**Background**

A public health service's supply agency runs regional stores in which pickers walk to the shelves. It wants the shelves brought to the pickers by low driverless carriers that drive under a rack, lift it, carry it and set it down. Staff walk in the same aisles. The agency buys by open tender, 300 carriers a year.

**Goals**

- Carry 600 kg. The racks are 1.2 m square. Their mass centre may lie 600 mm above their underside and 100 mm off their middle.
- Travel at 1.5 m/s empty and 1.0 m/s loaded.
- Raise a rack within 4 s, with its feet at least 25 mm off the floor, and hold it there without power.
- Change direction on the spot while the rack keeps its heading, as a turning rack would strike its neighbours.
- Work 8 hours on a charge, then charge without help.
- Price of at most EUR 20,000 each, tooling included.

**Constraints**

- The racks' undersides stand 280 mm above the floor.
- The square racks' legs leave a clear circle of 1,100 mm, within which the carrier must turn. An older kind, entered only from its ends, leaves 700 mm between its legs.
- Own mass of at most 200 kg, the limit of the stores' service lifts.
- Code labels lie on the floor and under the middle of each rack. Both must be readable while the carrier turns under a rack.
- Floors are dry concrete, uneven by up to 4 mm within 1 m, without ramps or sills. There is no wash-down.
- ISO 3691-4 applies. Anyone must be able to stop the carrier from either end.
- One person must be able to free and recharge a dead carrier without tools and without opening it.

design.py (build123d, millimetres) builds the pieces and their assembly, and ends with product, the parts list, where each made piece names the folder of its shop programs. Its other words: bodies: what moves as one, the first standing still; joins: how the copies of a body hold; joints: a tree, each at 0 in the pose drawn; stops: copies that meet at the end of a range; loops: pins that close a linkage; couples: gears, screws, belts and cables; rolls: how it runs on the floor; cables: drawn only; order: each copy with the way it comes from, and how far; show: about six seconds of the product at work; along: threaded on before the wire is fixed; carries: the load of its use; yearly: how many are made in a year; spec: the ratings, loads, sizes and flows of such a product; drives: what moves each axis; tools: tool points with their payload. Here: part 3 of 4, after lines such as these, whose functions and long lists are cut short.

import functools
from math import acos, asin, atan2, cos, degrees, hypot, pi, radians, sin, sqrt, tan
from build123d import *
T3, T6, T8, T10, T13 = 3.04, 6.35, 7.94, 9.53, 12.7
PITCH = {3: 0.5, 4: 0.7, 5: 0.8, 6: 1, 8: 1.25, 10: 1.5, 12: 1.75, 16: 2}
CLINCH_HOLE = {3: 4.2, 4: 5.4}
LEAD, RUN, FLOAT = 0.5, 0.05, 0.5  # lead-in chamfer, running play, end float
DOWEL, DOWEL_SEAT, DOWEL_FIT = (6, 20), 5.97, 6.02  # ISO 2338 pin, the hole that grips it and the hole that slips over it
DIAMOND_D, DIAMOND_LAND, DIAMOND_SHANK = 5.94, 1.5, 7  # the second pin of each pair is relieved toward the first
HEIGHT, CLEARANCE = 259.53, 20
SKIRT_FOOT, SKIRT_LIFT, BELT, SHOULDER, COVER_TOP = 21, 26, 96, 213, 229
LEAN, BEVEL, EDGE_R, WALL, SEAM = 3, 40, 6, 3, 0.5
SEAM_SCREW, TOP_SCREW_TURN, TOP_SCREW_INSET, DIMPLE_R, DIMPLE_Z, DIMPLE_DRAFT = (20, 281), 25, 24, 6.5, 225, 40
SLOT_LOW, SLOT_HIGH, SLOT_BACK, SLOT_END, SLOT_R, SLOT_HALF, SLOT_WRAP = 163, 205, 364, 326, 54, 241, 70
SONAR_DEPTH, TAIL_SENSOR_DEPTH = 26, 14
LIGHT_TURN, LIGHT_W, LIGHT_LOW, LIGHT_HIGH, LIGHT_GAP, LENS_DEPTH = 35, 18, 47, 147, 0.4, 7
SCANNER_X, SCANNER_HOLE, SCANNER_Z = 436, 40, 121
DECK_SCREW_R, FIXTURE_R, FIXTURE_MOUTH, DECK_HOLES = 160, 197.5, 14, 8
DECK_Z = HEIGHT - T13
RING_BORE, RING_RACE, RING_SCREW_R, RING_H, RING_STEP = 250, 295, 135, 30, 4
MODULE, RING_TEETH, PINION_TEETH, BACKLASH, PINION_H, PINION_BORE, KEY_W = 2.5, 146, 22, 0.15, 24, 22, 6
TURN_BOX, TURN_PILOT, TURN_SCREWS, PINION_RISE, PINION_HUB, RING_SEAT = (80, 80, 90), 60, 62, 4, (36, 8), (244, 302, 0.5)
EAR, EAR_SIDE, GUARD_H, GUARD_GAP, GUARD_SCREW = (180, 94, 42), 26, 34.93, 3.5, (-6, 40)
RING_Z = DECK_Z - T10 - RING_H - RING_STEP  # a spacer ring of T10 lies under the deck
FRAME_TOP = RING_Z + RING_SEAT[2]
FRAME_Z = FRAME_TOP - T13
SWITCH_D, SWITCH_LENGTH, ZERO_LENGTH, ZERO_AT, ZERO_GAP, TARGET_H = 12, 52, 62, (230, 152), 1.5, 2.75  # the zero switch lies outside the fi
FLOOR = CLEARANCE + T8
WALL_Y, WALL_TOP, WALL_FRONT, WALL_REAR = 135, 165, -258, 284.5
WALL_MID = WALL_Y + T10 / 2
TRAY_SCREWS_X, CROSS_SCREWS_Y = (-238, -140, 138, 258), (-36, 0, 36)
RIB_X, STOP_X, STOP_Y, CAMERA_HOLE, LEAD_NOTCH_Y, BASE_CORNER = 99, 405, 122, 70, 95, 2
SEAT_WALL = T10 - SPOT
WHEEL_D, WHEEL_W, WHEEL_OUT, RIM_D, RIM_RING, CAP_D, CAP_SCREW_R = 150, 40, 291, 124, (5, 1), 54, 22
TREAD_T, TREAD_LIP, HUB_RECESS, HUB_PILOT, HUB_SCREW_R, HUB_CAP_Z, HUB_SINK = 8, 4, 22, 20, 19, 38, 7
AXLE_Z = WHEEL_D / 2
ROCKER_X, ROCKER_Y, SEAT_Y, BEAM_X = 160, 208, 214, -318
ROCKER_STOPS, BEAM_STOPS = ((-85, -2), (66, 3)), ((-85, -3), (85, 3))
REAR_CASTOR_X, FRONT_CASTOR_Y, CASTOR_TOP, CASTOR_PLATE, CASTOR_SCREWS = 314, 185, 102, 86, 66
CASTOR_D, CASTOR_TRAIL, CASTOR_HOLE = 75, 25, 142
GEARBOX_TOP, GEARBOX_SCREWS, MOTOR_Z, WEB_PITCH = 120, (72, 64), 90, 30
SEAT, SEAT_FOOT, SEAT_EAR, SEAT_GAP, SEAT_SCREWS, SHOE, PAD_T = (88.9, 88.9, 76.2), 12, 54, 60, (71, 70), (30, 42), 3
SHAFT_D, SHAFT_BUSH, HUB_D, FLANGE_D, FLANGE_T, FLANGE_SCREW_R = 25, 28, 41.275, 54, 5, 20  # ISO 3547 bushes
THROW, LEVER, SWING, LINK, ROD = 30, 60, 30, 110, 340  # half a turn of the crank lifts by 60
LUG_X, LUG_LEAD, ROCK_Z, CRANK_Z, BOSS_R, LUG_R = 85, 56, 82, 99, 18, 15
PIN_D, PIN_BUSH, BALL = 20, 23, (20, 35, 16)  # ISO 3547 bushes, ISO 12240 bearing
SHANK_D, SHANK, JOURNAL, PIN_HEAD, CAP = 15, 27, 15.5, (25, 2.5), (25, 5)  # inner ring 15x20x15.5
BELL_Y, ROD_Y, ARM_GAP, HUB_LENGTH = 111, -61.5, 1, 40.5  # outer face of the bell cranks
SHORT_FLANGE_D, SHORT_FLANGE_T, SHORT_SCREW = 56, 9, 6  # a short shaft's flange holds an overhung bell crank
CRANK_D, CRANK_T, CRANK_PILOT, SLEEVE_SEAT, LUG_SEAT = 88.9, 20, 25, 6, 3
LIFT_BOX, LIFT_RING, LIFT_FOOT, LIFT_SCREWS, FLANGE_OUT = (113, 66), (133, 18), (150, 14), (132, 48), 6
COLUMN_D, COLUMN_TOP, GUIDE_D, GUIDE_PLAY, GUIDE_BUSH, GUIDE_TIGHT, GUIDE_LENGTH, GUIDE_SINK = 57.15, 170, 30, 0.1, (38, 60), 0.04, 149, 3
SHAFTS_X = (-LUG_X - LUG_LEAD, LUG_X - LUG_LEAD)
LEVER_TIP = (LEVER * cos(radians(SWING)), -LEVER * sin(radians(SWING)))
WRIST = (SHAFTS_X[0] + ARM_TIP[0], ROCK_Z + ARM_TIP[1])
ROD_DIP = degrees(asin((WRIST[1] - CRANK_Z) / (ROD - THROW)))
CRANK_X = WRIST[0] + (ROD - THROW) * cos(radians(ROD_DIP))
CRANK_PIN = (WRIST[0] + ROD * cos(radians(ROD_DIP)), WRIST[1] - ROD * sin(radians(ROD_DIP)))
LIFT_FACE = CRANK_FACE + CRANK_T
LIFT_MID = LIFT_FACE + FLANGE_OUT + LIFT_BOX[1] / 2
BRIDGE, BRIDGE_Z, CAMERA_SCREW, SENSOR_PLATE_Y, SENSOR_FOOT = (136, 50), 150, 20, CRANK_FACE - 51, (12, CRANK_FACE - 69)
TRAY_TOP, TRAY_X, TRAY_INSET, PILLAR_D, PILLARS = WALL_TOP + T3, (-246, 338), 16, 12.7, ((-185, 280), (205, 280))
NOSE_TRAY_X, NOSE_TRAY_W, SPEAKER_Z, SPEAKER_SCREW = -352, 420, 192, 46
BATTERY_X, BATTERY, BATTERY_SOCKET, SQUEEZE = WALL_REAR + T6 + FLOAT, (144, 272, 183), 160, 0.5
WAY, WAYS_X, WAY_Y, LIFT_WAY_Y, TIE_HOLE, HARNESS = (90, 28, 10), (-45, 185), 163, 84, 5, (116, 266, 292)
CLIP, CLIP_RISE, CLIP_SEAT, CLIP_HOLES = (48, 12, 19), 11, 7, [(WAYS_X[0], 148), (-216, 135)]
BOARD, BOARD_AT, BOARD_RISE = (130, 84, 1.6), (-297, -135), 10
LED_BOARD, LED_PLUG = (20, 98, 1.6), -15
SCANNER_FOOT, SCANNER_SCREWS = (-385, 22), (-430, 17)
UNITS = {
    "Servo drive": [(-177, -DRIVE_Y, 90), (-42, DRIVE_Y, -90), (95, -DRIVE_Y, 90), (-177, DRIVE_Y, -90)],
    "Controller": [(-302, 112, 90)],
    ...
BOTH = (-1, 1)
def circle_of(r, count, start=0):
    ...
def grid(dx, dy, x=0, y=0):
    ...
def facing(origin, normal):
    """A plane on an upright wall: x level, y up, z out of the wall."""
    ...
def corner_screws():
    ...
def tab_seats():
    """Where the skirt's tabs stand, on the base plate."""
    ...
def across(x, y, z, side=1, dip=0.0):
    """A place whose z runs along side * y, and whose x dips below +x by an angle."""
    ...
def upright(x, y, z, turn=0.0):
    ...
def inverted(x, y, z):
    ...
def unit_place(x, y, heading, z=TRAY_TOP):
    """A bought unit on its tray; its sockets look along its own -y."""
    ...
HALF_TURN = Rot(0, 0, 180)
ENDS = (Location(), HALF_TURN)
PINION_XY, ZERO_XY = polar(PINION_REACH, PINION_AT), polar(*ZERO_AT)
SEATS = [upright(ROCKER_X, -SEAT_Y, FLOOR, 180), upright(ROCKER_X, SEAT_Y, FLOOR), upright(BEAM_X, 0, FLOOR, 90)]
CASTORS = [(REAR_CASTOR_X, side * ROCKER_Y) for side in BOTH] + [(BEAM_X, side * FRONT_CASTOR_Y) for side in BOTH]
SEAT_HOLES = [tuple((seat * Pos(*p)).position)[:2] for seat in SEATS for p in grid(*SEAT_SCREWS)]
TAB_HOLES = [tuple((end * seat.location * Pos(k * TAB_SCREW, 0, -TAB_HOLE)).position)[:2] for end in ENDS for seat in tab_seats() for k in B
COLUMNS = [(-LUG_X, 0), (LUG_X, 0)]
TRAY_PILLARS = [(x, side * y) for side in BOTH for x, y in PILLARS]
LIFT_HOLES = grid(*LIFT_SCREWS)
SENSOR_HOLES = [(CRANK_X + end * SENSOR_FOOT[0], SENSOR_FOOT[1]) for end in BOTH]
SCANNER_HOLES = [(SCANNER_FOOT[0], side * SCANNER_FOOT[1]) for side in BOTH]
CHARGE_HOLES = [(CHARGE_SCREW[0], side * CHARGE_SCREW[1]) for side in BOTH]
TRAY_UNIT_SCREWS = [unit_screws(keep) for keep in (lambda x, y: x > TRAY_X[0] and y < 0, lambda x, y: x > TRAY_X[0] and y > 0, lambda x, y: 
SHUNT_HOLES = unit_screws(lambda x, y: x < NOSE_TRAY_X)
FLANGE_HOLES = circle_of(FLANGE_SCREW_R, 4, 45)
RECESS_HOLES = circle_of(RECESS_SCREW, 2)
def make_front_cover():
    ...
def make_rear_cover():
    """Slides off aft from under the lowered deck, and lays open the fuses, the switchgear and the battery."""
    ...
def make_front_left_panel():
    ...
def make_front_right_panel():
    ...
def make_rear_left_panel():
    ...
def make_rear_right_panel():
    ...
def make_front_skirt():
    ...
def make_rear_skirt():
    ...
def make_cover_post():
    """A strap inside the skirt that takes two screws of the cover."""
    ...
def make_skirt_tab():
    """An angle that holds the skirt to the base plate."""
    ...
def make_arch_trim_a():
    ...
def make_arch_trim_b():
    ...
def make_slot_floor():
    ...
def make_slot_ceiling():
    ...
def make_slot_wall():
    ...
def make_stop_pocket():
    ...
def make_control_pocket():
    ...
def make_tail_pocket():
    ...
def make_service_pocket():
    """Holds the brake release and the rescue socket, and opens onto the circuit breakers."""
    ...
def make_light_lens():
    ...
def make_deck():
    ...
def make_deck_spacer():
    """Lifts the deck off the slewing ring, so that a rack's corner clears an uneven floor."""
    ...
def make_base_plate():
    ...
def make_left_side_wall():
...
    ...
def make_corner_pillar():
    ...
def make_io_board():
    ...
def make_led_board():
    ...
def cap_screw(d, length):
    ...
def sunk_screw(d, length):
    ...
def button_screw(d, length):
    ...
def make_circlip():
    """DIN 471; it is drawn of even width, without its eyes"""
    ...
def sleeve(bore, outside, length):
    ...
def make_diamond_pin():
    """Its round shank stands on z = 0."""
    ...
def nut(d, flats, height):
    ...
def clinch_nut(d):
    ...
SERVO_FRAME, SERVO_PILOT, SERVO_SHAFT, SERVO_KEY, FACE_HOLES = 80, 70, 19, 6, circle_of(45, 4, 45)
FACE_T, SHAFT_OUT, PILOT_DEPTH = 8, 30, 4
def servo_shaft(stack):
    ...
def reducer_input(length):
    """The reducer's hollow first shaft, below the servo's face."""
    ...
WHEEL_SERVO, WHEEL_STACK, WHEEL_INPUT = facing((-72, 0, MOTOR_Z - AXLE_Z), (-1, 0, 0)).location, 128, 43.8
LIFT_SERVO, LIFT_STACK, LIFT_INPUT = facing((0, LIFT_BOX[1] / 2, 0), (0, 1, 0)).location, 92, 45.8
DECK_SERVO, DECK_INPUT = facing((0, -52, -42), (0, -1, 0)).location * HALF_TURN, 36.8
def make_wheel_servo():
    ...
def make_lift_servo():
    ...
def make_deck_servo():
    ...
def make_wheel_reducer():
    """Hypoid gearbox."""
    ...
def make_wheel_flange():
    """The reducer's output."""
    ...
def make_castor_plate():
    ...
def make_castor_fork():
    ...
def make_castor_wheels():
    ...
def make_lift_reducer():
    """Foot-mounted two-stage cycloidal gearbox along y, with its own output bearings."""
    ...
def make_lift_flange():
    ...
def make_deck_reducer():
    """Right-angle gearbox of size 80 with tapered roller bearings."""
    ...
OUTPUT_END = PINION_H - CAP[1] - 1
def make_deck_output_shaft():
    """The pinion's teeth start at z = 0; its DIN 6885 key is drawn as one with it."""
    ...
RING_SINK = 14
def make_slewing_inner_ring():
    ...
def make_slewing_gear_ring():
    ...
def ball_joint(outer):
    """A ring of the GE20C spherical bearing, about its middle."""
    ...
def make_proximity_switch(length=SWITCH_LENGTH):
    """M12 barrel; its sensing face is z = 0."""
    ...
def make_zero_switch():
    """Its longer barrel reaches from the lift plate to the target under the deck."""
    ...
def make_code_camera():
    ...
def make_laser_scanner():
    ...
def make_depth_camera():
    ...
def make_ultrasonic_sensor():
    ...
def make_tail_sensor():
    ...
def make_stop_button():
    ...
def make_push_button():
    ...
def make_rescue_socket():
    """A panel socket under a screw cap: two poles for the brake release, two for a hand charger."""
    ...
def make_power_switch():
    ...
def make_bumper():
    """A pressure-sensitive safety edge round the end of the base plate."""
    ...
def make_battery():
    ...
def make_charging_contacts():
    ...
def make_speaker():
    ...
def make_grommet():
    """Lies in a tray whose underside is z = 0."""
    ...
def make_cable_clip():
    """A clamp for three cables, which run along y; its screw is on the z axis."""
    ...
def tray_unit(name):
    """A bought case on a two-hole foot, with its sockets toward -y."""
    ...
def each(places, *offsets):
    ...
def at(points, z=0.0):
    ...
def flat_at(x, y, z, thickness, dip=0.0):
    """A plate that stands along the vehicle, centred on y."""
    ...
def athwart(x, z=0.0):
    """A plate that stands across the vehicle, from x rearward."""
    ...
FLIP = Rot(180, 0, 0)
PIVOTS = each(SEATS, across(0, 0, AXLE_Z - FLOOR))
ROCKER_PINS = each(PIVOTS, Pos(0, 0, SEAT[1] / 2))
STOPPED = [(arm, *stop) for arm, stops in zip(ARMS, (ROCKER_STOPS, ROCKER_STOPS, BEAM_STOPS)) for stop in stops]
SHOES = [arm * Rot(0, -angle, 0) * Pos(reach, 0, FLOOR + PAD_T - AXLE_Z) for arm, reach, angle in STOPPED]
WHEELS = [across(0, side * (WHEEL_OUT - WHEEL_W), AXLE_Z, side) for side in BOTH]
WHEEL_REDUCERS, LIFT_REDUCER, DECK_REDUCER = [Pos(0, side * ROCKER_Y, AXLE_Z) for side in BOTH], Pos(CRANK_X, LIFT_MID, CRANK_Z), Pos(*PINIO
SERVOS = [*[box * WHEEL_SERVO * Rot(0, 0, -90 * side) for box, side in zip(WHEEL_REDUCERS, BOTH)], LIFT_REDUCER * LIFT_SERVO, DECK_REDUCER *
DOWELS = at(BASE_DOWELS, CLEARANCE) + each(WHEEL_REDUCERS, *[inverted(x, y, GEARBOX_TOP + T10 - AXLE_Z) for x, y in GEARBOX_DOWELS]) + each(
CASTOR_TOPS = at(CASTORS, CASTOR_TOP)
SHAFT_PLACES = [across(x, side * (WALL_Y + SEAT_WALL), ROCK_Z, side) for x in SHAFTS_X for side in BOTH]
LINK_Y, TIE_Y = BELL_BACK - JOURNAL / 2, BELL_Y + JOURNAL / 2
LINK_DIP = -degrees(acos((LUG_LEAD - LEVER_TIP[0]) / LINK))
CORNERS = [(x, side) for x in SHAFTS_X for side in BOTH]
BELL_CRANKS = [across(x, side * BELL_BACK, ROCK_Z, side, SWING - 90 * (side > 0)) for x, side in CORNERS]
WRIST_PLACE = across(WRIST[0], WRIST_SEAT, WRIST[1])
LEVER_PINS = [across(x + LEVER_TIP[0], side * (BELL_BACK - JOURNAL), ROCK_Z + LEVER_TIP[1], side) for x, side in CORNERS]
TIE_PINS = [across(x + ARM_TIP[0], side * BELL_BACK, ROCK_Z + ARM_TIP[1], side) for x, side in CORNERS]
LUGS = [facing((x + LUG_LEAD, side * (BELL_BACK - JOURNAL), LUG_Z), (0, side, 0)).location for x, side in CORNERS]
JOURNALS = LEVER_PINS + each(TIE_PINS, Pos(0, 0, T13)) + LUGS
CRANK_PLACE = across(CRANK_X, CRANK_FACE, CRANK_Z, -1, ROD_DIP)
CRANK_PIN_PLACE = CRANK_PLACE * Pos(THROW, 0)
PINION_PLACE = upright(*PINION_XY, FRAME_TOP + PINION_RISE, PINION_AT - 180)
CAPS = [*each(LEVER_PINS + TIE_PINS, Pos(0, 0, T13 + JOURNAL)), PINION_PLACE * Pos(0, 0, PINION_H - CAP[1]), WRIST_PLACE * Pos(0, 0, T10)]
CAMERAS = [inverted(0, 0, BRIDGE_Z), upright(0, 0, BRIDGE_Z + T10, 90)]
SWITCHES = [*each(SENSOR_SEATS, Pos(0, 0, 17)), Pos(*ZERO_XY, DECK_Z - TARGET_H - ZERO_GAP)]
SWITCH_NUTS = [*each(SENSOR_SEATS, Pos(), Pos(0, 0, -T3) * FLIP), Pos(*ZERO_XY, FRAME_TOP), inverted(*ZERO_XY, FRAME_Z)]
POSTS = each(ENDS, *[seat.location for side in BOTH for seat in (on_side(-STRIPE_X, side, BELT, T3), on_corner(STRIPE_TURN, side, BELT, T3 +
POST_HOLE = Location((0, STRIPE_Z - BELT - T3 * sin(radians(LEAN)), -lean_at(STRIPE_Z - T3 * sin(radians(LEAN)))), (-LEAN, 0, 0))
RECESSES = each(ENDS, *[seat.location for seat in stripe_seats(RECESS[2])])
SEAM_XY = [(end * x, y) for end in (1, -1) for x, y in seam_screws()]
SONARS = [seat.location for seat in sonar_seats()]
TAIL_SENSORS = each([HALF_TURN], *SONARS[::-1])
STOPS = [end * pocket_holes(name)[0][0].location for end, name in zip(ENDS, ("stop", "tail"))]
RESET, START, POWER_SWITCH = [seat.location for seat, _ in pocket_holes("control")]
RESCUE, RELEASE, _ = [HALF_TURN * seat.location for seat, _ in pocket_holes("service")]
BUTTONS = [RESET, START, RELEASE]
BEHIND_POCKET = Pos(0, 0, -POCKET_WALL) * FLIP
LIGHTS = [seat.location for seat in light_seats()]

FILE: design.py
TRAY_SCREWS = [*[(x, side * y) for side in BOTH for x, y in [(x, WALL_MID) for x in TRAY_SCREWS_X] + list(PILLARS)], *[(WALL_FRONT + T10 / 2, y) for y in CROSS_SCREWS_Y]]
BATTERY_STOPS = [flat_at(STOP_X, side * (BATTERY[1] / 2 + FLOAT + T6 / 2), FLOOR, T6) for side in BOTH] + [Pos(0, side * STOP_Y) * athwart(x, FLOOR) for x in (WALL_REAR, BATTERY_X + BATTERY[0] + FLOAT) for side in BOTH]
CLIPS = [facing((x, y, z), (0, out, 0)).location * Rot(0, 0, 90 + 90 * out) for (x, z), y, out in ((CLIP_HOLES[0], -WALL_Y - T10, -1), (CLIP_HOLES[0], WALL_Y + T10, 1), (CLIP_HOLES[1], WALL_Y, -1))]
GROMMETS = [*at([(x, side * WAY_Y) for side in BOTH for x in WAYS_X], WALL_TOP), upright(CRANK_X, LIFT_WAY_Y, TRAY_TOP, 90)]


def laid(piece, places):
    return [place * piece for place in places]


if __name__ == "__main__":
    assembly = Compound(children=[
        Pos(0, 0, CLEARANCE) * make_base_plate(),  # Base plate-1
        flat_at(0, -WALL_MID, 0, T10) * make_left_side_wall(),  # Left side wall-1
        flat_at(0, WALL_MID, 0, T10) * make_right_side_wall(),  # Right side wall-1
        *laid(make_cross_wall(), [athwart(WALL_FRONT), athwart(WALL_REAR - T10)]),  # Cross wall
        *laid(make_outrigger_rib(), [Pos(RIB_X + T10, -WALL_Y - T10, FLOOR) * HALF_TURN * athwart(0), Pos(0, WALL_Y + T10, FLOOR) * athwart(RIB_X)]),  # Outrigger rib
        athwart(LUG_X + COLUMN_D / 2, FLOOR) * make_cross_rib(),  # Cross rib-1
        *laid(make_battery_stop(), BATTERY_STOPS),  # Battery stop
        Pos(CRANK_X, LIFT_MID, FLOOR) * make_reducer_pad(),  # Reducer pad-1
        *laid(sleeve(0, *DOWEL), DOWELS[::2]),  # Dowel
        *laid(make_diamond_pin(), DOWELS[1::2]),  # Diamond pin
        *laid(make_pivot_seat(), SEATS),  # Pivot seat
        *laid(make_stop_pad(), [arm * Pos(reach, 0, FLOOR - AXLE_Z) for arm, reach, _ in STOPPED]),  # Stop pad
        *laid(make_stop_shoe(), SHOES),  # Stop shoe
        *laid(cap_screw(8, 20), at(SEAT_HOLES, FLOOR + SEAT_FOOT)),  # Seat screw with thread lock
        *laid(make_rocker_pin(), ROCKER_PINS),  # Rocker pin
        *laid(make_short_shaft(), SHAFT_PLACES),  # Short shaft
        *laid(make_circlip(), each(SHAFT_PLACES[2:], Pos(0, 0, -GROOVE_AT))),  # Circlip
        *laid(sunk_screw(5, 12), each(ROCKER_PINS, *at(FLANGE_HOLES, FLANGE_T))),  # Flange screw with thread lock
        *laid(sunk_screw(SHORT_SCREW, 16), each(SHAFT_PLACES, *at(FLANGE_HOLES, SHORT_FLANGE_T))),  # Shaft screw with thread lock
        *laid(make_rocker_hub(), each(PIVOTS, Pos(0, 0, -ROCKER_HUB / 2))),  # Rocker hub
        *laid(sleeve(SHAFT_D, SHAFT_BUSH, 25), each(PIVOTS, Pos(0, 0, -ROCKER_HUB / 2), Pos(0, 0, ROCKER_HUB / 2 - 25))),  # Rocker bush
        *laid(make_rocker_web(), [flat_at(ROCKER_X, side * ROCKER_Y + k * WEB_PITCH / 2, AXLE_Z, T10) for side in BOTH for k in BOTH]),  # Rocker web
        *laid(make_beam_web(), [athwart(BEAM_X + (k * WEB_PITCH - T10) / 2, AXLE_Z) for k in BOTH]),  # Beam web
        *laid(make_gearbox_pad(), [Pos(0, side * ROCKER_Y, GEARBOX_TOP) for side in BOTH]),  # Gearbox pad
        *laid(make_castor_pad(), CASTOR_TOPS),  # Castor pad
        *laid(make_castor_plate(), CASTOR_TOPS),  # Castor plate
        *laid(make_castor_fork(), CASTOR_TOPS),  # Castor fork
        *laid(make_castor_wheels(), [across(x + CASTOR_TRAIL, y, CASTOR_D / 2) for x, y in CASTORS]),  # Castor wheel
        *laid(cap_screw(8, 16), each(CASTOR_TOPS, *[inverted(x, y, -5) for x, y in grid(CASTOR_SCREWS, CASTOR_SCREWS)])),  # Castor screw with thread lock
        *laid(make_wheel_reducer(), WHEEL_REDUCERS),  # Wheel reducer
        *laid(reducer_input(WHEEL_INPUT), SERVOS[:2]),  # Wheel reducer input
        *laid(make_wheel_servo(), SERVOS[:2]),  # Wheel servo
        *laid(servo_shaft(WHEEL_STACK), SERVOS[:2]),  # Wheel servo shaft
        *laid(cap_screw(6, 16), each(SERVOS, *at(FACE_HOLES, FACE_T))),  # Servo screw with thread lock
        *laid(make_wheel_flange(), each(WHEELS, Pos(0, 0, HUB_RECESS))),  # Wheel flange
        *laid(cap_screw(8, 20), [place for side in BOTH for place in at(grid(*GEARBOX_SCREWS, 0, side * ROCKER_Y), GEARBOX_TOP + T10)]),  # Gearbox screw with thread lock
        *laid(make_wheel_hub(), WHEELS),  # Wheel hub
        *laid(make_tread(), WHEELS),  # Tread
        *laid(cap_screw(6, 20), each(WHEELS, *at(circle_of(HUB_SCREW_R, 6), HUB_CAP_Z - HUB_SINK))),  # Wheel screw with thread lock
        *laid(make_hub_cap(), each(WHEELS, Pos(0, 0, HUB_CAP_Z))),  # Hub cap
        *laid(sunk_screw(3, 10), each(WHEELS, *at(circle_of(CAP_SCREW_R, 2, 90), HUB_CAP_Z + HUB_CAP_T))),  # Hub cap screw with thread lock
        *laid(make_guide_column(), at(COLUMNS, FLOOR)),  # Guide column
        *laid(sleeve(GUIDE_D, GUIDE_BUSH[0] + GUIDE_TIGHT, GUIDE_BUSH[1]), at(COLUMNS, COLUMN_TOP - GUIDE_BUSH[1])),  # Guide bush
        Pos(0, 0, BRIDGE_Z) * make_camera_bridge(),  # Camera bridge-1
        *laid(make_code_camera(), CAMERAS),  # Code camera
        *laid(cap_screw(3, 16), each(CAMERAS, *[inverted(x, y, -T10) for x, y in circle_of(CAMERA_SCREW, 2)])),  # Camera screw
        LIFT_REDUCER * make_lift_reducer(),  # Lift reducer-1
        SERVOS[2] * reducer_input(LIFT_INPUT),  # Lift reducer input-1
        SERVOS[2] * make_lift_servo(),  # Lift servo-1
        SERVOS[2] * servo_shaft(LIFT_STACK),  # Lift servo shaft-1
        CRANK_PLACE * Pos(0, 0, -CRANK_T) * make_lift_flange(),  # Lift flange-1
        *laid(cap_screw(10, 25), each([Pos(CRANK_X, LIFT_MID, FLOOR + T13 + LIFT_FOOT[1])], *at(LIFT_HOLES))),  # Reducer screw with thread lock
        CRANK_PLACE * make_crank(),  # Crank-1
        *laid(cap_screw(8, 25), each([CRANK_PLACE], *at(CRANK_HOLES, -CRANK_SINK))),  # Crank screw with thread lock
        CRANK_PIN_PLACE * make_crank_pin(),  # Crank pin-1
        CRANK_PIN_PLACE * Pos(0, 0, BALL[2] + SLEEVE_HEAD) * cap_screw(12, 40),  # Crank pin screw with thread lock-1
        CRANK_PIN_PLACE * Pos(0, 0, BALL[2] / 2) * ball_joint(False),  # Spherical bearing ball-1
        CRANK_PIN_PLACE * Pos(0, 0, BALL[2] / 2) * ball_joint(True),  # Spherical bearing ring-1
        flat_at(WRIST[0], ROD_Y, WRIST[1], T13, ROD_DIP) * make_connecting_rod(),  # Connecting rod-1
        WRIST_PLACE * make_wrist_pin(),  # Wrist pin-1
        across(SHAFTS_X[0], -TUBE_LENGTH / 2, ROCK_Z) * make_torque_tube(),  # Torque tube-1
        flat_at(SHAFTS_X[0], ARMS_Y[0], ROCK_Z, T10, SWING - 90) * make_drive_arm(),  # Drive arm-1

        flat_at(SHAFTS_X[0], ARMS_Y[1], ROCK_Z, T10, SWING - 90) * make_inner_drive_arm(),  # Inner drive arm-1
        BELL_CRANKS[0] * make_left_front_bell_crank(),  # Left front bell crank-1
        *laid(make_bell_crank(), BELL_CRANKS[1:]),  # Bell crank
        *laid(make_bell_crank_hub(), each(SHAFT_PLACES[2:], Pos(0, 0, -SEAT_WALL - FLOAT - HUB_LENGTH))),  # Bell crank hub
        *laid(sleeve(SHAFT_D, SHAFT_BUSH, 40), each(SHAFT_PLACES, Pos(0, 0, -SEAT_WALL - FLOAT - 40))),  # Shaft bush
        *laid(make_pivot_pin(), LEVER_PINS + TIE_PINS[1:]),  # Pivot pin
        *laid(sleeve(SHANK_D, PIN_D - RUN, JOURNAL), JOURNALS[:4] + JOURNALS[5:8]),  # Inner ring
        *laid(sleeve(PIN_D, PIN_BUSH, 12), [*each(JOURNALS, Pos(0, 0, JOURNAL / 2 - 6)), across(WRIST[0], ROD_Y - 6, WRIST[1])]),  # Pin bush
        *laid(make_pin_cap(), CAPS),  # Pin cap
        *laid(sunk_screw(8, 20), each(CAPS, Pos(0, 0, CAP[1]))),  # Cap screw with thread lock
        *laid(make_lift_link(), [flat_at(x + LEVER_TIP[0], side * LINK_Y, ROCK_Z + LEVER_TIP[1], T13, LINK_DIP) for x, side in CORNERS]),  # Lift link
        *laid(make_tie_rod(), [flat_at(WRIST[0], side * TIE_Y, WRIST[1], T13) for side in BOTH]),  # Tie rod
        make_switch_bracket(),  # Switch bracket-1
        *laid(make_proximity_switch(), SWITCHES[:2]),  # Proximity switch
        SWITCHES[2] * make_zero_switch(),  # Zero switch-1
        *laid(nut(SWITCH_D, 17, 4), SWITCH_NUTS),  # Switch nut
        Pos(0, 0, FRAME_Z) * make_lift_plate(),  # Lift plate-1
        *laid(make_lift_lug(), LUGS),  # Lift lug
        *laid(make_lug_pin(), LUGS),  # Lug pin
        *laid(cap_screw(10, 35), each(LUGS, Pos(0, 0, JOURNAL + SLEEVE_HEAD))),  # Lug screw with thread lock
        *laid(make_guide_rod(), at(COLUMNS, FRAME_Z + GUIDE_SINK)),  # Guide rod
        *laid(cap_screw(16, 30), at(COLUMNS, FRAME_TOP)),  # Guide screw with thread lock
        Pos(0, 0, FRAME_TOP) * make_camera_window(),  # Camera window-1
        DECK_REDUCER * make_deck_reducer(),  # Deck reducer-1
        PINION_PLACE * make_deck_output_shaft(),  # Deck output shaft-1
        SERVOS[3] * reducer_input(DECK_INPUT),  # Deck reducer input-1
        SERVOS[3] * make_deck_servo(),  # Deck servo-1
        SERVOS[3] * servo_shaft(LIFT_STACK),  # Deck servo shaft-1
        *laid(sunk_screw(6, 25), at(TURN_HOLES, FRAME_TOP)),  # Deck reducer screw with thread lock
        PINION_PLACE * make_pinion(),  # Pinion-1
        Pos(0, 0, FRAME_TOP) * make_pinion_guard(),  # Pinion guard-1
        *laid(sunk_screw(5, 45), at(GUARD_HOLES, FRAME_TOP + GUARD_H)),  # Guard screw with thread lock
        Pos(*RING_DOWEL, RING_Z - DOWEL[1] / 2) * sleeve(0, *DOWEL),  # Ring dowel-1
        Pos(0, 0, RING_Z) * make_slewing_inner_ring(),  # Slewing inner ring-1
        Pos(0, 0, RING_Z) * make_slewing_gear_ring(),  # Slewing gear ring-1
        *laid(cap_screw(8, 25), at(RING_HOLES, RING_Z + RING_H - RING_SINK)),  # Ring screw with thread lock
        Pos(0, 0, DECK_Z - T10) * make_deck_spacer(),  # Deck spacer-1
        Pos(0, 0, DECK_Z) * make_deck(),  # Deck-1
        *laid(sunk_screw(8, 35), at(circle_of(DECK_SCREW_R, DECK_HOLES), HEIGHT)),  # Deck screw with thread lock
        inverted(*ZERO_XY, DECK_Z) * button_screw(5, 6),  # Zero target with thread lock-1
        make_front_skirt(),  # Front skirt-1
        HALF_TURN * make_rear_skirt(),  # Rear skirt-1
        *laid(make_cover_post(), POSTS),  # Cover post
        *laid(clinch_nut(4), each(POSTS, *[POST_HOLE * Pos(x, y, -T3) * FLIP for x, y in RECESS_HOLES])),  # Post nut
        *laid(make_skirt_tab(), each(ENDS, *[seat.location for seat in tab_seats()])),  # Skirt tab
        *laid(cap_screw(5, 10), at(TAB_HOLES + SENSOR_HOLES + SCANNER_HOLES, FLOOR + T3)),  # Foot screw with thread lock
        *laid(make_bumper(), each(ENDS, Pos(0, 0, CLEARANCE))),  # Bumper
        *laid(make_light_lens(), LIGHTS),  # Light lens
        *laid(make_led_board(), each(LIGHTS, Pos(0, (LIGHT_LOW + LIGHT_HIGH) / 2 - BELT, -LENS_DEPTH - LED_BOARD[2]))),  # LED board
        make_scanner_bracket(),  # Scanner bracket-1
        Pos(-SCANNER_X, 0, SCANNER_Z) * make_laser_scanner(),  # Laser scanner-1
        *laid(cap_screw(4, 12), [inverted(SCANNER_SCREWS[0], side * SCANNER_SCREWS[1], SCANNER_Z - T3) for side in BOTH]),  # Scanner screw with nylon patch
        Pos(0, 0, FLOOR) * make_charging_contacts(),  # Charging contacts-1
        Pos(BATTERY_X, 0, FLOOR) * make_battery(),  # Battery-1
        Pos(BATTERY_X + BATTERY[0] / 2, 0, CLAMP_Z - PAD_T) * make_battery_pad(),  # Battery pad-1
        make_battery_clamp(),  # Battery clamp-1
        *laid(cap_screw(5, 12), at([(WALL_REAR - T10 / 2, y) for y in CROSS_SCREWS_Y], WALL_TOP + T3) + at(CHARGE_HOLES, FLOOR + 6)),  # Battery bay screw with thread lock
        *laid(make_tray_pillar(), at(TRAY_PILLARS, FLOOR)),  # Tray pillar
        *laid(make_corner_pillar(), at(corner_screws(), FLOOR)),  # Corner pillar
        *laid(sunk_screw(5, 16), [inverted(x, y, CLEARANCE) for x, y in TRAY_PILLARS + corner_screws()]),  # Pillar screw with thread lock
        *laid(make_seam_pillar(), at(SEAM_XY, TRAY_TOP)),  # Seam pillar
        *laid(cap_screw(5, 12), [inverted(x, y, WALL_TOP) for x, y in SEAM_XY]),  # Seam pillar screw with thread lock
        Pos(0, 0, WALL_TOP) * make_left_tray(),  # Left tray-1
        Pos(0, 0, WALL_TOP) * make_right_tray(),  # Right tray-1
        make_nose_tray(),  # Nose tray-1
        Pos(0, 0, TRAY_TOP) * make_harness_tray(),  # Harness tray-1
        *laid(cap_screw(5, 12), at([p for p in TRAY_SCREWS if p not in HARNESS_SCREWS], TRAY_TOP) + at(HARNESS_SCREWS, TRAY_TOP + T3)),  # Tray screw with thread lock
        *laid(make_grommet(), GROMMETS),  # Grommet
        *laid(make_cable_clip(), CLIPS),  # Cable clip
        *laid(cap_screw(5, 16), each(CLIPS, Pos(0, 0, CLIP_SEAT))),  # Clip screw with thread lock
        *laid(clinch_nut(4), [inverted(x, y, WALL_TOP) for tray in TRAY_UNIT_SCREWS for x, y in tray]),  # Tray nut
        *laid(cap_screw(4, 10), [place for tray in TRAY_UNIT_SCREWS for place in at(tray, TRAY_TOP + 3)] + at(SHUNT_HOLES, FLOOR + 3)),  # Unit screw with nylon patch
        *[unit_place(*place) * tray_unit("Servo drive") for place in UNITS["Servo drive"]],  # Servo drive
        unit_place(*UNITS["Controller"][0]) * tray_unit("Controller"),  # Controller-1
        unit_place(*UNITS["Safety controller"][0]) * tray_unit("Safety controller"),  # Safety controller-1
        unit_place(*UNITS["Converter"][0]) * tray_unit("Converter"),  # Converter-1
        unit_place(*UNITS["Network radio"][0]) * tray_unit("Network radio"),  # Network radio-1
        unit_place(*UNITS["Bus block"][0]) * tray_unit("Bus block"),  # Bus block-1
        *[unit_place(*place) * tray_unit("Contactor") for place in UNITS["Contactor"]],  # Contactor
        unit_place(*UNITS["Circuit breaker"][0]) * tray_unit("Circuit breaker"),  # Circuit breaker-1
        unit_place(*UNITS["Shunt regulator"][0]) * tray_unit("Shunt regulator"),  # Shunt regulator-1
        *laid(sleeve(3, CLINCH_HOLE[3], BOARD_RISE), at(BOARD_HOLES, WALL_TOP)),  # Board standoff
        BOARD_PLACE * make_io_board(),  # IO board-1
        *laid(cap_screw(3, 8), at(BOARD_HOLES, WALL_TOP + BOARD_RISE + BOARD[2])),  # Board screw
        athwart(NOSE_TRAY_X + T3, SPEAKER_Z) * make_speaker(),  # Speaker-1
        *laid(cap_screw(4, 12), [seat.location for seat in SPEAKER_SEATS]),  # Speaker screw
        make_front_cover(),  # Front cover-1
        HALF_TURN * make_rear_cover(),  # Rear cover-1
        make_front_left_panel(),  # Front left panel-1
        make_front_right_panel(),  # Front right panel-1
        HALF_TURN * make_rear_left_panel(),  # Rear left panel-1
        HALF_TURN * make_rear_right_panel(),  # Rear right panel-1
        *laid(make_arch_trim_a(), ENDS),  # Arch trim A
        *laid(make_arch_trim_b(), ENDS),  # Arch trim B
        Pos(0, 0, SLOT_LOW - WALL) * make_slot_floor(),  # Slot floor-1
        Pos(0, 0, SLOT_HIGH) * make_slot_ceiling(),  # Slot ceiling-1
        Pos(0, 0, SLOT_LOW) * make_slot_wall(),  # Slot wall-1
        make_stop_pocket(),  # Stop pocket-1
        make_control_pocket(),  # Control pocket-1
        HALF_TURN * make_tail_pocket(),  # Tail pocket-1
        HALF_TURN * make_service_pocket(),  # Service pocket-1
        *laid(make_stop_button(), STOPS),  # Stop button
        *laid(make_ultrasonic_sensor(), SONARS),  # Ultrasonic sensor
        *laid(make_tail_sensor(), TAIL_SENSORS),  # Tail sensor
        *laid(nut(22, 25, 5), each(STOPS, BEHIND_POCKET) + each(SONARS + TAIL_SENSORS, Pos(0, 0, -WALL - 0.22) * FLIP)),  # Panel nut
        *laid(make_push_button(), BUTTONS),  # Push button
        RESCUE * make_rescue_socket(),  # Rescue socket-1
        *laid(nut(16, 19, 4), each([*BUTTONS, RESCUE], BEHIND_POCKET)),  # Button nut
        POWER_SWITCH * make_power_switch(),  # Power switch-1
        make_depth_camera(),  # Depth camera-1
        *laid(button_screw(4, 10), each(RECESSES, *at(RECESS_HOLES))),  # Stripe screw with nylon patch
        *laid(button_screw(5, 10), at(SEAM_XY + corner_screws(), DIMPLE_Z)),  # Cover screw with nylon patch
    ])


# ---------------------------------------------------------------- product

STEEL, ALLOY, ALU, SHEET_ALU = "structural steel S355", "alloy steel 42CrMo4", "aluminium 6061-T6", "aluminium 5052-H32"
YELLOW, FRAME, DARK, ZINC, BLACKENED = "#f7ee1e paint", "#3a3c40 paint", "#29292b plastic", "zinc steel", "blackened steel"
MADE = {
    ("Base plate", "Left side wall", "Right side wall", "Cross wall", "Outrigger rib", "Cross rib", "Battery stop", "Reducer pad", "Guide column", "Camera bridge"): (STEEL, FRAME),
    ("Rocker hub", "Rocker web", "Beam web", "Gearbox pad", "Castor pad", "Stop shoe", "Lift plate", "Lift lug"): (STEEL, FRAME),
    ("Torque tube", "Drive arm", "Inner drive arm", "Left front bell crank", "Bell crank", "Bell crank hub", "Connecting rod", "Lift link", "Tie rod", "Pin cap"): (STEEL, ZINC),
    ("Rocker pin", "Short shaft", "Pivot pin", "Wrist pin", "Lug pin", "Crank", "Crank pin"): (ALLOY, BLACKENED),
    ("Guide rod",): ("steel C45", "steel"),
    ("Pinion",): ("case-hardening steel 16MnCr5", BLACKENED),
    ("Pivot seat", "Wheel hub", "Hub cap", "Tray pillar", "Seam pillar", "Corner pillar", "Pinion guard", "Deck spacer"): (ALU, "aluminium"),
    ("Deck",): (ALU, "#333335 paint"),
    ("Switch bracket", "Scanner bracket", "Battery clamp", "Left tray", "Right tray", "Nose tray", "Harness tray"): (SHEET_ALU, "aluminium"),
    ("Front skirt", "Rear skirt", "Cover post", "Skirt tab"): (SHEET_ALU, YELLOW),
    ("Front cover", "Rear cover", "Arch trim A", "Arch trim B", "Slot floor", "Slot ceiling", "Slot wall", "Stop pocket", "Control pocket", "Tail pocket", "Service pocket"): ("ABS", DARK),
    ("Front left panel", "Front right panel", "Rear left panel", "Rear right panel"): ("ABS", "#f7ee1e plastic"),
    ("Light lens",): ("PC", "white plastic"),
    ("Camera window",): ("acrylic", "clear"),
    ("Tread",): ("TPU", "#303032 plastic"),
    ("Stop pad", "Battery pad"): ("rubber NBR", "black rubber"),
    ("IO board", "LED board"): ("FR4", "green plastic"),
}
STANDARD = {
    "ISO4762 M3x8": ("Board screw",),
    "ISO4762 M3x16": ("Camera screw",),
    "ISO4762 M4x10": ("Unit screw with nylon patch",),
    "ISO4762 M4x12": ("Scanner screw with nylon patch", "Speaker screw"),
    "ISO4762 M5x10": ("Foot screw with thread lock",),
    "ISO4762 M5x12": ("Battery bay screw with thread lock", "Seam pillar screw with thread lock", "Tray screw with thread lock"),
    "ISO4762 M5x16": ("Clip screw with thread lock",),
    "ISO4762 M6x16": ("Servo screw with thread lock",),
    "ISO4762 M6x20": ("Wheel screw with thread lock",),
    "ISO4762 M8x16": ("Castor screw with thread lock",),
    "ISO4762 M8x20": ("Seat screw with thread lock", "Gearbox screw with thread lock"),
    "ISO4762 M8x25": ("Crank screw with thread lock", "Ring screw with thread lock"),
    "ISO4762 M10x25": ("Reducer screw with thread lock",),
    "ISO4762 M10x35": ("Lug screw with thread lock",),
    "ISO4762 M12x40": ("Crank pin screw with thread lock",),
    "ISO4762 M16x30": ("Guide screw with thread lock",),
    "ISO10642 M3x10": ("Hub cap screw with thread lock",),
    "ISO10642 M5x12": ("Flange screw with thread lock",),
    "ISO10642 M5x16": ("Pillar screw with thread lock",),
    "ISO10642 M5x45": ("Guard screw with thread lock",),
    "ISO10642 M6x16": ("Shaft screw with thread lock",),
    "ISO10642 M6x25": ("Deck reducer screw with thread lock",),
    "ISO10642 M8x20": ("Cap screw with thread lock",),
    "ISO10642 M8x35": ("Deck screw with thread lock",),
    "ISO7380 M4x10": ("Stripe screw with nylon patch",),
    "ISO7380 M5x6": ("Zero target with thread lock",),
    "ISO7380 M5x10": ("Cover screw with nylon patch",),
    "ISO2338 6x20": ("Dowel", "Ring dowel"),
    "CLINCH M4": ("Tray nut", "Post nut"),
    "STANDOFF M3x10": ("Board standoff",),
}


def threads(d, points, z0, z1, male=False, pitch=None):
    return [{"male": male, "d": d, "pitch": pitch or PITCH[d], "from": [x, y, z0], "to": [x, y, z1]} for x, y in points]


def bought(name, grams, finish, material="steel", cut=None):
    return {"bought": name, "grams": grams, "finish": finish, "material": material, **({"threads": cut} if cut else {})}


def seat_threads(face):
    return [{"male": False, "d": 6, "pitch": PITCH[6], **{key: [round(v, 3) for v in (face * Pos(x, y, z)).position] for key, z in (("from", 0), ("to", -12))}} for x, y in FACE_HOLES]


WHEEL_RATIO, LIFT_RATIO, PINION_RATIO, MOTOR_RPM = 15, 200, 30, 3000
WHEEL_MOTOR = f"servo motor 48 V 750 W {MOTOR_RPM} rpm 2.4 N m, two-channel absolute safety encoder, brake 3.2 N m"
LIFT_MOTOR = DECK_MOTOR = f"servo motor 48 V 600 W {MOTOR_RPM} rpm 1.9 N m, absolute encoder, brake 2.5 N m"
WHEEL_UNIT, LIFT_UNIT, DECK_UNIT = f"sealed hypoid gearbox {WHEEL_RATIO}:1", f"sealed two-stage cycloidal gearbox {LIFT_RATIO}:1, 300 N m", f"sealed right-angle gearbox {PINION_RATIO}:1, 100 N m, 4 kN radial"
CASTOR_UNIT, RING_UNIT, BALL_UNIT = "twin-wheel swivel castor 75 mm, polyurethane, 300 kg", "sealed four-point slewing bearing 250 x 370 x 34, 146 teeth module 2.5, flanks induction hardened to 50 HRC", "spherical plain bearing GE20C 20x35x16, PTFE-lined, maintenance-free"
MOTOR_BLACK, CENTRE = "#1f2124 paint", [(0, 0)]
UNITS_BOUGHT = {
    "Wheel servo": bought(WHEEL_MOTOR, 2500, MOTOR_BLACK, "aluminium"),
    "Wheel servo shaft": bought(WHEEL_MOTOR, 1000, "steel"),
    "Wheel reducer": bought(WHEEL_UNIT, 2650, "aluminium", "aluminium", threads(8, grid(*GEARBOX_SCREWS), GEARBOX_TOP - AXLE_Z, GEARBOX_TOP - AXLE_Z - 14) + seat_threads(WHEEL_SERVO)),
    "Wheel reducer input": bought(WHEEL_UNIT, 150, "steel"),
    "Wheel flange": bought(WHEEL_UNIT, 1500, "steel", cut=threads(6, circle_of(HUB_SCREW_R, 6), 0, -15)),
    "Lift servo": bought(LIFT_MOTOR, 2100, MOTOR_BLACK, "aluminium"),
    "Lift servo shaft": bought(LIFT_MOTOR, 650, "steel"),
    "Lift reducer": bought(LIFT_UNIT, 4700, BLACKENED, cut=seat_threads(LIFT_SERVO)),
    "Lift reducer input": bought(LIFT_UNIT, 200, "steel"),
    "Lift flange": bought(LIFT_UNIT, 1300, "steel", cut=threads(8, CRANK_HOLES, 0, -18)),
    "Deck servo": bought(DECK_MOTOR, 2100, MOTOR_BLACK, "aluminium"),
    "Deck servo shaft": bought(DECK_MOTOR, 650, "steel"),
    "Deck reducer": bought(DECK_UNIT, 2900, "aluminium", "aluminium", threads(6, grid(TURN_SCREWS, TURN_SCREWS), 0, -15) + seat_threads(DECK_SERVO)),
    "Deck reducer input": bought(DECK_UNIT, 150, "steel"),
    "Deck output shaft": bought(DECK_UNIT, 560, "steel", cut=threads(8, CENTRE, OUTPUT_END, OUTPUT_END - 19)),
    "Castor plate": bought(CASTOR_UNIT, 500, ZINC),
    "Castor fork": bought(CASTOR_UNIT, 400, ZINC),
    "Castor wheel": bought(CASTOR_UNIT, 450, "#303032 plastic", "polyurethane"),
    "Slewing inner ring": bought(RING_UNIT, 4300, BLACKENED),
    "Slewing gear ring": bought(RING_UNIT, 7900, BLACKENED, cut=threads(8, circle_of(DECK_SCREW_R, DECK_HOLES), RING_H + RING_STEP, RING_H + RING_STEP - 18)),
    "Spherical bearing ball": bought(BALL_UNIT, 32, "steel"),
    "Spherical bearing ring": bought(BALL_UNIT, 33, "steel"),
    "Inner ring": bought("hardened and ground inner ring 15x20x15.5", 17, "steel"),
    "Diamond pin": bought(f"hardened diamond locating pin {DOWEL[0]} m6 x {DOWEL[1]}, head {DIAMOND_D}", 3.5, "steel"),
    "Circlip": {**bought("circlip DIN 471 25x1.2", 2, BLACKENED, "spring steel"), "flexible": True},
    "Rocker bush": bought("PTFE-lined wrapped bush ISO 3547 25x28x25", 24, "bronze", "bronze"),
    "Shaft bush": bought("PTFE-lined wrapped bush ISO 3547 25x28x40", 38, "bronze", "bronze"),
    "Pin bush": bought("PTFE-lined wrapped bush ISO 3547 20x23x12", 9, "bronze", "bronze"),
    "Guide bush": bought("graphite-plugged bronze bush 30x38x60", 200, "bronze", "bronze"),
    "Proximity switch": bought("inductive proximity switch M12x1 24 V PNP, 3 mm, ferrous metal only", 30, "chrome", "brass", threads(SWITCH_D, CENTRE, 0, -SWITCH_LENGTH, True, 1)),
    "Zero switch": bought("inductive proximity switch M12x1 with 62 mm barrel, 24 V PNP, 3 mm, ferrous metal only", 36, "chrome", "brass", threads(SWITCH_D, CENTRE, 0, -ZERO_LENGTH, True, 1)),
    "Switch nut": bought("sensor nut M12x1", 4, "chrome", "brass", threads(SWITCH_D, CENTRE, 0, 4, False, 1)),
    "Code camera": bought("code-reading camera with ring light 24 V 4 W", 90, MOTOR_BLACK, "aluminium", threads(3, circle_of(CAMERA_SCREW, 2), 0, 8)),
    "Laser scanner": bought("2D safety laser scanner (lidar) 24 V 4 W, 16 field sets on four inputs, two field outputs", 250, "#3c3c40 plastic", "PC", threads(4, [(SCANNER_X + SCANNER_SCREWS[0], side * SCANNER_SCREWS[1]) for side in BOTH], 0, 10)),
    "Depth camera": bought("time-of-flight camera module 5 V 2 W", 15, "#111114 plastic", "PC"),
    "Ultrasonic sensor": bought("ultrasonic range sensor M22 24 V", 25, "#3c3c40 plastic", "PBT", threads(22, CENTRE, 0, -SONAR_DEPTH, True, 1)),
    "Tail sensor": bought("ultrasonic safety sensor M22 24 V, wide beam, fields to 1.5 m", 20, "#3c3c40 plastic", "PBT", threads(22, CENTRE, 0, -TAIL_SENSOR_DEPTH, True, 1)),
    "Stop button": bought("emergency stop button 22 mm, 40 mm head, 2 NC, 24 V 3 A", 55, "#e01822 plastic", "PA6", threads(22, CENTRE, 0, -16, True, 1)),
    "Panel nut": bought("panel nut M22x1", 3, "black plastic", "PA6", threads(22, CENTRE, 0, 5, False, 1)),
    "Push button": bought("push button 16 mm 24 V 2 A (reset, start, brake release)", 18, "stainless steel", "stainless steel", threads(16, CENTRE, 0, -30, True, 1)),
    "Rescue socket": bought("four-pole panel socket 16 mm 80 V 7 A with cap", 16, "chrome", "brass", threads(16, CENTRE, 0, -20, True, 1)),
    "Button nut": bought("panel nut M16x1", 3, "chrome", "brass", threads(16, CENTRE, 0, 4, False, 1)),
    "Power switch": bought("snap-in rocker switch 13 x 20, 60 V 2 A", 5, "#1c1c1e plastic", "PA6"),
    "Bumper": bought("pressure-sensitive safety edge, NC, 24 V", 60, "#3a3a3c plastic", "rubber EPDM"),
    "Battery": bought("lithium iron phosphate battery 48 V 30 Ah, 16 cells, with BMS protection, thermistor and a fused hand-charging input", 15500, "#27405f paint"),
    "Grommet": bought("oval rubber grommet 92 x 30 for 3 mm sheet", 3, "black rubber", "rubber EPDM"),
    "Cable clip": bought("triple cable clamp 10, 6 and 4", 7, "black plastic", "PA6"),
    "Charging contacts": bought("charging contact block 60 V 30 A with two pilot contacts between ribs", 320, "copper", "PA6"),
    "Speaker": bought("speaker 8 ohm 5 W", 70, "black plastic", "ABS", threads(4, circle_of(SPEAKER_SCREW, 2), 0, 9)),
    "Servo drive": bought("servo drive 48 V (80 V at most) 20 A, 60 A peak, CANopen, two-channel safe torque off, quick-stop input, encoder loop-through, brake output", 450, MOTOR_BLACK, "aluminium"),
    "Controller": bought("navigation controller 24 V 15 W with inertial unit", 600, "#55585c paint", "aluminium"),
    "Safety controller": bought("safety controller 24 V 6 W, PL d, two-channel inputs, two encoder inputs for safe speed and direction, two safe brake outputs 1 A, relay outputs 4 A, CAN, second supply input", 480, "#e8c410 plastic", "PC"),
    "Converter": bought("DC-DC converter 48 V (75 V at most) to 24 V 150 W with remote on input", 300, "aluminium", "aluminium"),
    "Network radio": bought("wireless client 24 V 5 W, two antennas", 90, "#d8d8d4 plastic", "ABS"),
    "Bus block": bought("two-pole distribution block 80 V 80 A with four 30 A fuses and a slow 10 A one", 160, "#8a8d90 plastic", "PA6"),
    "Contactor": bought("DC contactor 80 A with precharge and mirror contact, coil 24 V 4 W", 220, "black plastic", "PA6"),
    "Circuit breaker": bought("DC circuit breaker and isolator 80 V, three poles of 60 A, 40 A and 5 A", 300, "black plastic", "PA6"),
    "Shunt regulator": bought("shunt regulator 63 V with braking resistor 2.5 ohm, 50 W, 1600 W peak, and thermal cut-out switch 100 C", 260, "aluminium", "aluminium"),
}
PIECES = {
    **{name: {"folder": name.lower().replace(" ", "_"), "material": material, "finish": finish} for names, (material, finish) in MADE.items() for name in names},
    **{name: {"bought": size, **({"finish": BLACKENED} if name in ("Cover screw with nylon patch", "Stripe screw with nylon patch", "Deck screw with thread lock", "Ring screw with thread lock") else {})} for size, names in STANDARD.items() for name in names},
    **UNITS_BOUGHT,
}


def n(name, *numbers):
    """Copies by their numbers."""
    return [f"{name}-{k}" for k in numbers or (1,)]


def batch(name, size, k=1):
    """The k-th run of so many copies."""
    return n(name, *range(size * (k - 1) + 1, size * k + 1))


def ones(*names, k=1):
    return [f"{name}-{k}" for name in names]


def joined(how, pieces, to):
    return [[a, b, how] for a in pieces for b in to]


def paired(how, pieces, to):
    return [[a, b, how] for a, b in zip(pieces, to)]


def capped(*numbers):
    return n("Pin cap", *numbers) + n(CAP_SCREW, *numbers)


def pin_pairs(*numbers):
    return [copy for k in numbers for copy in ones("Dowel", "Diamond pin", k=k)]


def pivots(*numbers):
    return n("Inner ring", *numbers) + n("Pivot pin", *numbers)


CAP_SCREW, CASTOR_SCREW, WHEEL_SCREW, SERVO_SCREW, LUG_SCREW = (f"{name} screw with thread lock" for name in ("Cap", "Castor", "Wheel", "Servo", "Lug"))
SIDES = ((1, "left", -1), (2, "right", 1))
CASTOR_NAMES = ("left rear", "right rear", "left front", "right front")
LINK_NAMES = ("left front link", "right front link", "left rear link", "right rear link")
ROTORS = ("left wheel rotor", "right wheel rotor", "lift rotor", "deck rotor")
SIDE_WALLS, TUBE_PLATES = ones("Left side wall", "Right side wall"), ones("Drive arm", "Inner drive arm", "Left front bell crank", "Bell crank")
LEVER_BODIES = ("torque tube", "torque tube", "left bell crank", "right bell crank")


def castor_top(k):
    return ones("Castor pad", "Castor plate", k=k) + batch(CASTOR_SCREW, 4, k)


BODIES = {
    "chassis": n("Base plate"),
    **{f"{name} rocker": ones("Rocker hub", "Gearbox pad", "Wheel reducer", "Wheel servo", k=k) + batch(SERVO_SCREW, 4, k) + batch("Rocker web", 2, k) + batch("Rocker bush", 2, k) + batch("Gearbox screw with thread lock", 4, k)
       + batch("Stop shoe", 2, k) + pin_pairs(k + 2) + castor_top(k) for k, name, _ in SIDES},
    **{f"{name} wheel": ones("Wheel flange", "Wheel hub", "Tread", "Hub cap", k=k) + batch(WHEEL_SCREW, 6, k) + batch("Hub cap screw with thread lock", 2, k) for k, name, _ in SIDES},
    **{f"{name} wheel rotor": ones("Wheel servo shaft", "Wheel reducer input", k=k) for k, name, _ in SIDES},
    "lift rotor": ones("Lift servo shaft", "Lift reducer input"),
    "deck rotor": ones("Deck servo shaft", "Deck reducer input"),
    "cross beam": n("Rocker hub", 3) + batch("Beam web", 2) + batch("Rocker bush", 2, 3) + batch("Stop shoe", 2, 3) + castor_top(3) + castor_top(4),
    **{f"{name} castor {part}": n(f"Castor {part}", k) for k, name in enumerate(CASTOR_NAMES, 1) for part in ("fork", "wheel")},
    "crank": ones("Lift flange", "Crank", "Crank pin", "Crank pin screw with thread lock", "Spherical bearing ball") + batch("Crank screw with thread lock", 5),
    "connecting rod": ones("Connecting rod", "Spherical bearing ring") + n("Pin bush", 13),
    "torque tube": ones("Torque tube", "Wrist pin") + TUBE_PLATES + batch("Shaft bush", 2) + pivots(1, 2, 5) + capped(1, 2, 5, 6, 10),
    **{f"{name} bell crank": n("Bell crank hub", k) + n("Bell crank", k + 1) + n("Shaft bush", k + 2) + pivots(k + 2, k + 5) + capped(k + 2, k + 6) for k, name, _ in SIDES},
    **{f"{name} tie rod": n("Tie rod", k) + n("Pin bush", k + 4, k + 6) for k, name, _ in SIDES},
    **{name: n("Lift link", k) + n("Pin bush", k, k + 8) for k, name in enumerate(LINK_NAMES, 1)},
    "lift frame": ones("Lift plate", "Deck reducer", "Deck servo", "Slewing inner ring") + batch(SERVO_SCREW, 4, 4) + batch("Lift lug", 4) + batch("Lug pin", 4) + batch(LUG_SCREW, 4) + batch("Guide rod", 2) + batch("Guide screw with thread lock", 2)
    + batch("Deck reducer screw with thread lock", 4) + ones("Ring dowel", "Pinion guard", "Camera window") + batch("Guard screw with thread lock", 2) + batch("Ring screw with thread lock", 8) + n("Zero switch") + n("Switch nut", 5, 6),
    "pinion": ones("Pinion", "Deck output shaft") + capped(9),
    "deck": ones("Deck", "Deck spacer", "Slewing gear ring", "Zero target with thread lock") + batch("Deck screw with thread lock", 8),
}
UNIT_NUTS = [n("Tray nut", *range(1, 9)), n("Tray nut", *range(9, 21)), n("Tray nut", *range(21, 25))]
FRONT_TRIM = ones("Front left panel", "Front right panel", "Slot floor", "Slot ceiling", "Stop pocket", "Control pocket", "Depth camera")
REAR_TRIM = ones("Rear left panel", "Rear right panel", "Tail pocket", "Service pocket")
JOINS = [
    # MAG fillet welds
    *joined("weld", SIDE_WALLS + batch("Cross wall", 2) + batch("Outrigger rib", 2) + batch("Battery stop", 6) + batch("Guide column", 2) + n("Reducer pad"), n("Base plate")),
    *joined("weld", n("Camera bridge"), batch("Guide column", 2)),
    *joined("weld", batch("Cross wall", 2), SIDE_WALLS),
    *paired("weld", batch("Outrigger rib", 2), SIDE_WALLS),
    *joined("weld", n("Cross rib"), SIDE_WALLS + n("Base plate") + n("Guide column", 2)),
    *[join for k in (1, 2) for join in joined("weld", batch("Rocker web", 2, k), ones("Rocker hub", "Gearbox pad", "Castor pad", k=k) + batch("Stop shoe", 2, k))],
    *joined("weld", batch("Beam web", 2), n("Rocker hub", 3) + n("Castor pad", 3, 4) + batch("Stop shoe", 2, 3)),
    *joined("weld", TUBE_PLATES, n("Torque tube")),
    *paired("weld", n("Bell crank", 2, 3), batch("Bell crank hub", 2)),
    *joined("weld", batch("Lift lug", 4), n("Lift plate")),
    # TIG stitches inside the skirts
    *[join for k, skirt in ((1, "Front skirt"), (2, "Rear skirt")) for join in joined("weld", batch("Cover post", 4, k) + batch("Skirt tab", 4, k), n(skirt))],
    # Wrapped bushes and clinch fasteners come oversize; they are drawn at the size of their holes
    *paired("press", batch("Rocker bush", 6), n("Rocker hub", 1, 1, 2, 2, 3, 3)),
    *paired("press", batch("Shaft bush", 4), n("Torque tube", 1, 1) + batch("Bell crank hub", 2)),
    *paired("press", batch("Pin bush", 13), batch("Lift link", 4) + n("Tie rod", 1, 2, 1, 2) + batch("Lift link", 4) + n("Connecting rod")),
    *paired("press", batch("Guide bush", 2), batch("Guide column", 2)),
    *joined("press", n("Spherical bearing ring"), n("Connecting rod")),
    *joined("press", n("Ring dowel"), n("Lift plate")),
    *paired("press", pin_pairs(1, 2, 3, 4, 5), n("Base plate", 1, 1, 1, 1) + n("Gearbox pad", 1, 1, 2, 2) + n("Reducer pad", 1, 1)),

    *[join for k in range(1, 9) for join in joined("press", batch("Post nut", 2, k), n("Cover post", k))],
    *[join for nuts, tray in zip(UNIT_NUTS, ones("Left tray", "Right tray", "Nose tray")) for join in joined("press", nuts, [tray])],
    *joined("press", batch("Board standoff", 6), n("Nose tray")),
    *paired("overmould", batch("Tread", 2), batch("Wheel hub", 2)),
    *joined("glue", batch("Stop pad", 6), n("Base plate")),
    *joined("glue", n("Camera window"), n("Lift plate")),
    *joined("glue", n("Battery pad"), n("Battery clamp")),
    # Bumpers, LED boards and the depth camera sit on acrylic tape, and can be cut free; the tape is not drawn
    *joined("glue", batch("Bumper", 2), n("Base plate")),
    *joined("glue", batch("Light lens", 2) + ones("Arch trim A", "Arch trim B"), n("Front skirt")),
    *joined("glue", ones("Arch trim A", "Arch trim B", k=2), n("Rear skirt")),
    *paired("glue", batch("LED board", 2), batch("Light lens", 2)),
    *joined("glue", FRONT_TRIM, n("Front cover")),
    *joined("glue", n("Slot wall"), ones("Slot floor", "Slot ceiling")),
    *joined("glue", REAR_TRIM, n("Rear cover")),
    *joined("snap", n("Power switch"), n("Control pocket")),
]

FORE, AFT, Y, UP, DOWN = [-1, 0, 0], [1, 0, 0], [0, 1, 0], [0, 0, 1], [0, 0, -1]


def hinge(name, on, moves, point, axis, limits=None):
    return {"name": name, "type": "hinge", "on": on, "moves": moves, "at": list(point), "axis": axis, **({"range": limits} if limits else {})}


def middle(pin):
    return list((pin * Pos(0, 0, JOURNAL / 2)).position)


JOINTS = [
    *[hinge(f"{name} rocker", "chassis", f"{name} rocker", (ROCKER_X, side * SEAT_Y, AXLE_Z), Y, [angle for _, angle in ROCKER_STOPS]) for _, name, side in SIDES],
    *[hinge(f"{name} wheel", f"{name} rocker", f"{name} wheel", (0, side * ROCKER_Y, AXLE_Z), Y) for _, name, side in SIDES],
    hinge("cross beam", "chassis", "cross beam", (BEAM_X, 0, AXLE_Z), FORE, [angle for _, angle in BEAM_STOPS]),
    *[hinge(f"{name} swivel", on, f"{name} castor fork", (x, y, CASTOR_TOP - 18), UP) for name, on, (x, y) in zip(CASTOR_NAMES, ("left rocker", "right rocker", "cross beam", "cross beam"), CASTORS)],
    *[hinge(f"{name} castor", f"{name} castor fork", f"{name} castor wheel", (x + CASTOR_TRAIL, y, CASTOR_D / 2), Y) for name, (x, y) in zip(CASTOR_NAMES, CASTORS)],
    hinge("lift crank", "chassis", "crank", (CRANK_X, LIFT_FACE + 15, CRANK_Z), Y, [0, 180]),
    hinge("big end", "crank", "connecting rod", (CRANK_PIN[0], ROD_Y, CRANK_PIN[1]), Y),
    hinge("torque tube", "chassis", "torque tube", (SHAFTS_X[0], 0, ROCK_Z), Y),
    *[hinge(f"{name} bell crank", "chassis", f"{name} bell crank", (SHAFTS_X[1], side * BELL_Y, ROCK_Z), Y) for _, name, side in SIDES],
    *[hinge(f"{name} tie rod", "torque tube", f"{name} tie rod", middle(JOURNALS[k + 3]), Y) for k, name, _ in SIDES],
    *[hinge(name, on, name, middle(pin), Y) for name, on, pin in zip(LINK_NAMES, LEVER_BODIES, LEVER_PINS)],
    {"name": "lift", "type": "slide", "on": "chassis", "moves": "lift frame", "at": [LUG_X, 0, COLUMN_TOP - GUIDE_BUSH[1] / 2], "axis": UP},
    hinge("deck", "lift frame", "deck", (0, 0, RING_Z + RING_H / 2), UP),
    hinge("pinion", "lift frame", "pinion", (*PINION_XY, FRAME_Z), UP),
    *[hinge(name, on, name, face.position, [round(v) for v in Plane(face).z_dir]) for name, on, face in zip(ROTORS, ("left rocker", "right rocker", "chassis", "lift frame"), SERVOS)],
]
COUPLES = [
    {"follows": "pinion", "drive": "deck", "ratio": -RING_TEETH / PINION_TEETH, "between": ["Pinion-1", "Slewing gear ring-1"]},
    *[{"follows": f"{name} wheel rotor", "drive": f"{name} wheel", "ratio": WHEEL_RATIO, "between": ones("Wheel reducer input", "Wheel flange", k=k), "unit": True} for k, name, _ in SIDES],
    {"follows": "lift rotor", "drive": "lift crank", "ratio": LIFT_RATIO, "between": ones("Lift reducer input", "Lift flange"), "unit": True},
    {"follows": "deck rotor", "drive": "pinion", "ratio": PINION_RATIO, "between": ones("Deck reducer input", "Deck output shaft"), "unit": True},
]
LOOPS = [
    {"between": ["connecting rod", "torque tube"], "at": [WRIST[0], ROD_Y, WRIST[1]], "axis": Y},
    *[{"between": [f"{name} tie rod", f"{name} bell crank"], "at": middle(JOURNALS[k + 5]), "axis": Y} for k, name, _ in SIDES],
    *[{"between": [name, "lift frame"], "at": middle(pin), "axis": Y} for name, pin in zip(LINK_NAMES, LUGS)],
]


def put(copies, way=UP, travel=260):
    return {"put": list(copies), "from": [round(v, 6) for v in way], "travel": travel}


def moved(copies, *path):
    return {"put": list(copies), "path": [[round(v, 4) for v in move] for move in path]}


def group(name, first, *steps):
    return {"group": name, "steps": [{"put": list(first)}, *steps]}


def out_of(place):
    return tuple(Plane(place).z_dir)


def sideways(side):
    return (0, side, 0)


def cap_steps(k):
    return [put(n("Pin cap", k), out_of(CAPS[k - 1]), 30), put(n(CAP_SCREW, k), out_of(CAPS[k - 1]), 40)]


def link_steps(k):
    """A link, on its lever."""
    return [put([f"@{LINK_NAMES[k - 1]}"], AFT, 60), put(n("Pivot pin", k), out_of(LEVER_PINS[k - 1] * FLIP), 30), *cap_steps(k)]


def castor_steps(k):
    return [put(ones("Castor plate", "Castor fork", "Castor wheel", k=k), DOWN, 120), put(batch(CASTOR_SCREW, 4, k), DOWN, 110)]


def servo_steps(name, k, way, screws):
    return [put(ones(f"{name} servo", f"{name} servo shaft", k=k), way, 50), put(screws, way, 190)]


def rocker_groups(k, name, side):
    out = sideways(side)
    return [
        group(f"{name} wheel", n("Wheel hub", k), put(n("Tread", k), out, 60)),  # the tread is moulded over the primed hub
        group(
            f"{name} rocker", n("Rocker hub", k), put(n("Rocker web", 2 * k - 1), sideways(-1), 40), put(n("Rocker web", 2 * k), Y, 40), put(ones("Gearbox pad", "Castor pad", k=k) + batch("Stop shoe", 2, k), DOWN, 100), put(pin_pairs(k + 2), DOWN, 40),
            put(n("Rocker bush", 2 * k - 1), out_of(PIVOTS[k - 1] * FLIP), 40), put(n("Rocker bush", 2 * k), out_of(PIVOTS[k - 1]), 40), *castor_steps(k),
            put(ones("Wheel reducer", "Wheel reducer input", "Wheel flange", k=k), DOWN, 150), put(batch("Gearbox screw with thread lock", 4, k), UP, 60), *servo_steps("Wheel", k, FORE, batch(SERVO_SCREW, 4, k)),
            put([f"@{name} wheel"], out, 60), put(batch(WHEEL_SCREW, 6, k), out, 40), put(n("Hub cap", k), out, 20), put(batch("Hub cap screw with thread lock", 2, k), out, 20),
        ),
    ]


def skirt_group(k, name, *more):
    inward = lambda place: out_of(place * FLIP)
    tabs = each(ENDS, *[seat.location for seat in tab_seats()])
    numbers = range(4 * k - 3, 4 * k + 1)
    return group(
        name, n(name.capitalize()), *[put(n("Cover post", i), inward(POSTS[i - 1]), 30) for i in numbers], *[put(n("Skirt tab", i), inward(tabs[i - 1]), 30) for i in numbers],
        *[put(batch("Post nut", 2, i), inward(POSTS[i - 1] * POST_HOLE), 20) for i in numbers], *more,
    )


def panel_mount(part, lock, place):
    return [put(part, out_of(place), 90), put(lock, out_of(place * FLIP), 45)]


def tray_group(k, name, units, *more):
    screws = [copy.replace("Tray nut", "Unit screw with nylon patch") for copy in UNIT_NUTS[k - 1]]
    return group(name, n(name.capitalize()), put(UNIT_NUTS[k - 1], DOWN, 20), *more, put(units, UP, 80), put(screws, UP, 80))


def seam_pillars(k):
    return [put(n("Seam pillar", k, k + 2), UP, 40), put(n("Seam pillar screw with thread lock", k, k + 2), DOWN, 30)]


def stripe_steps(*numbers):
    return [put(batch("Stripe screw with nylon patch", 2, k), out_of(RECESSES[k - 1]), 30) for k in numbers]


ORDER = [
    {"put": n("Base plate")},
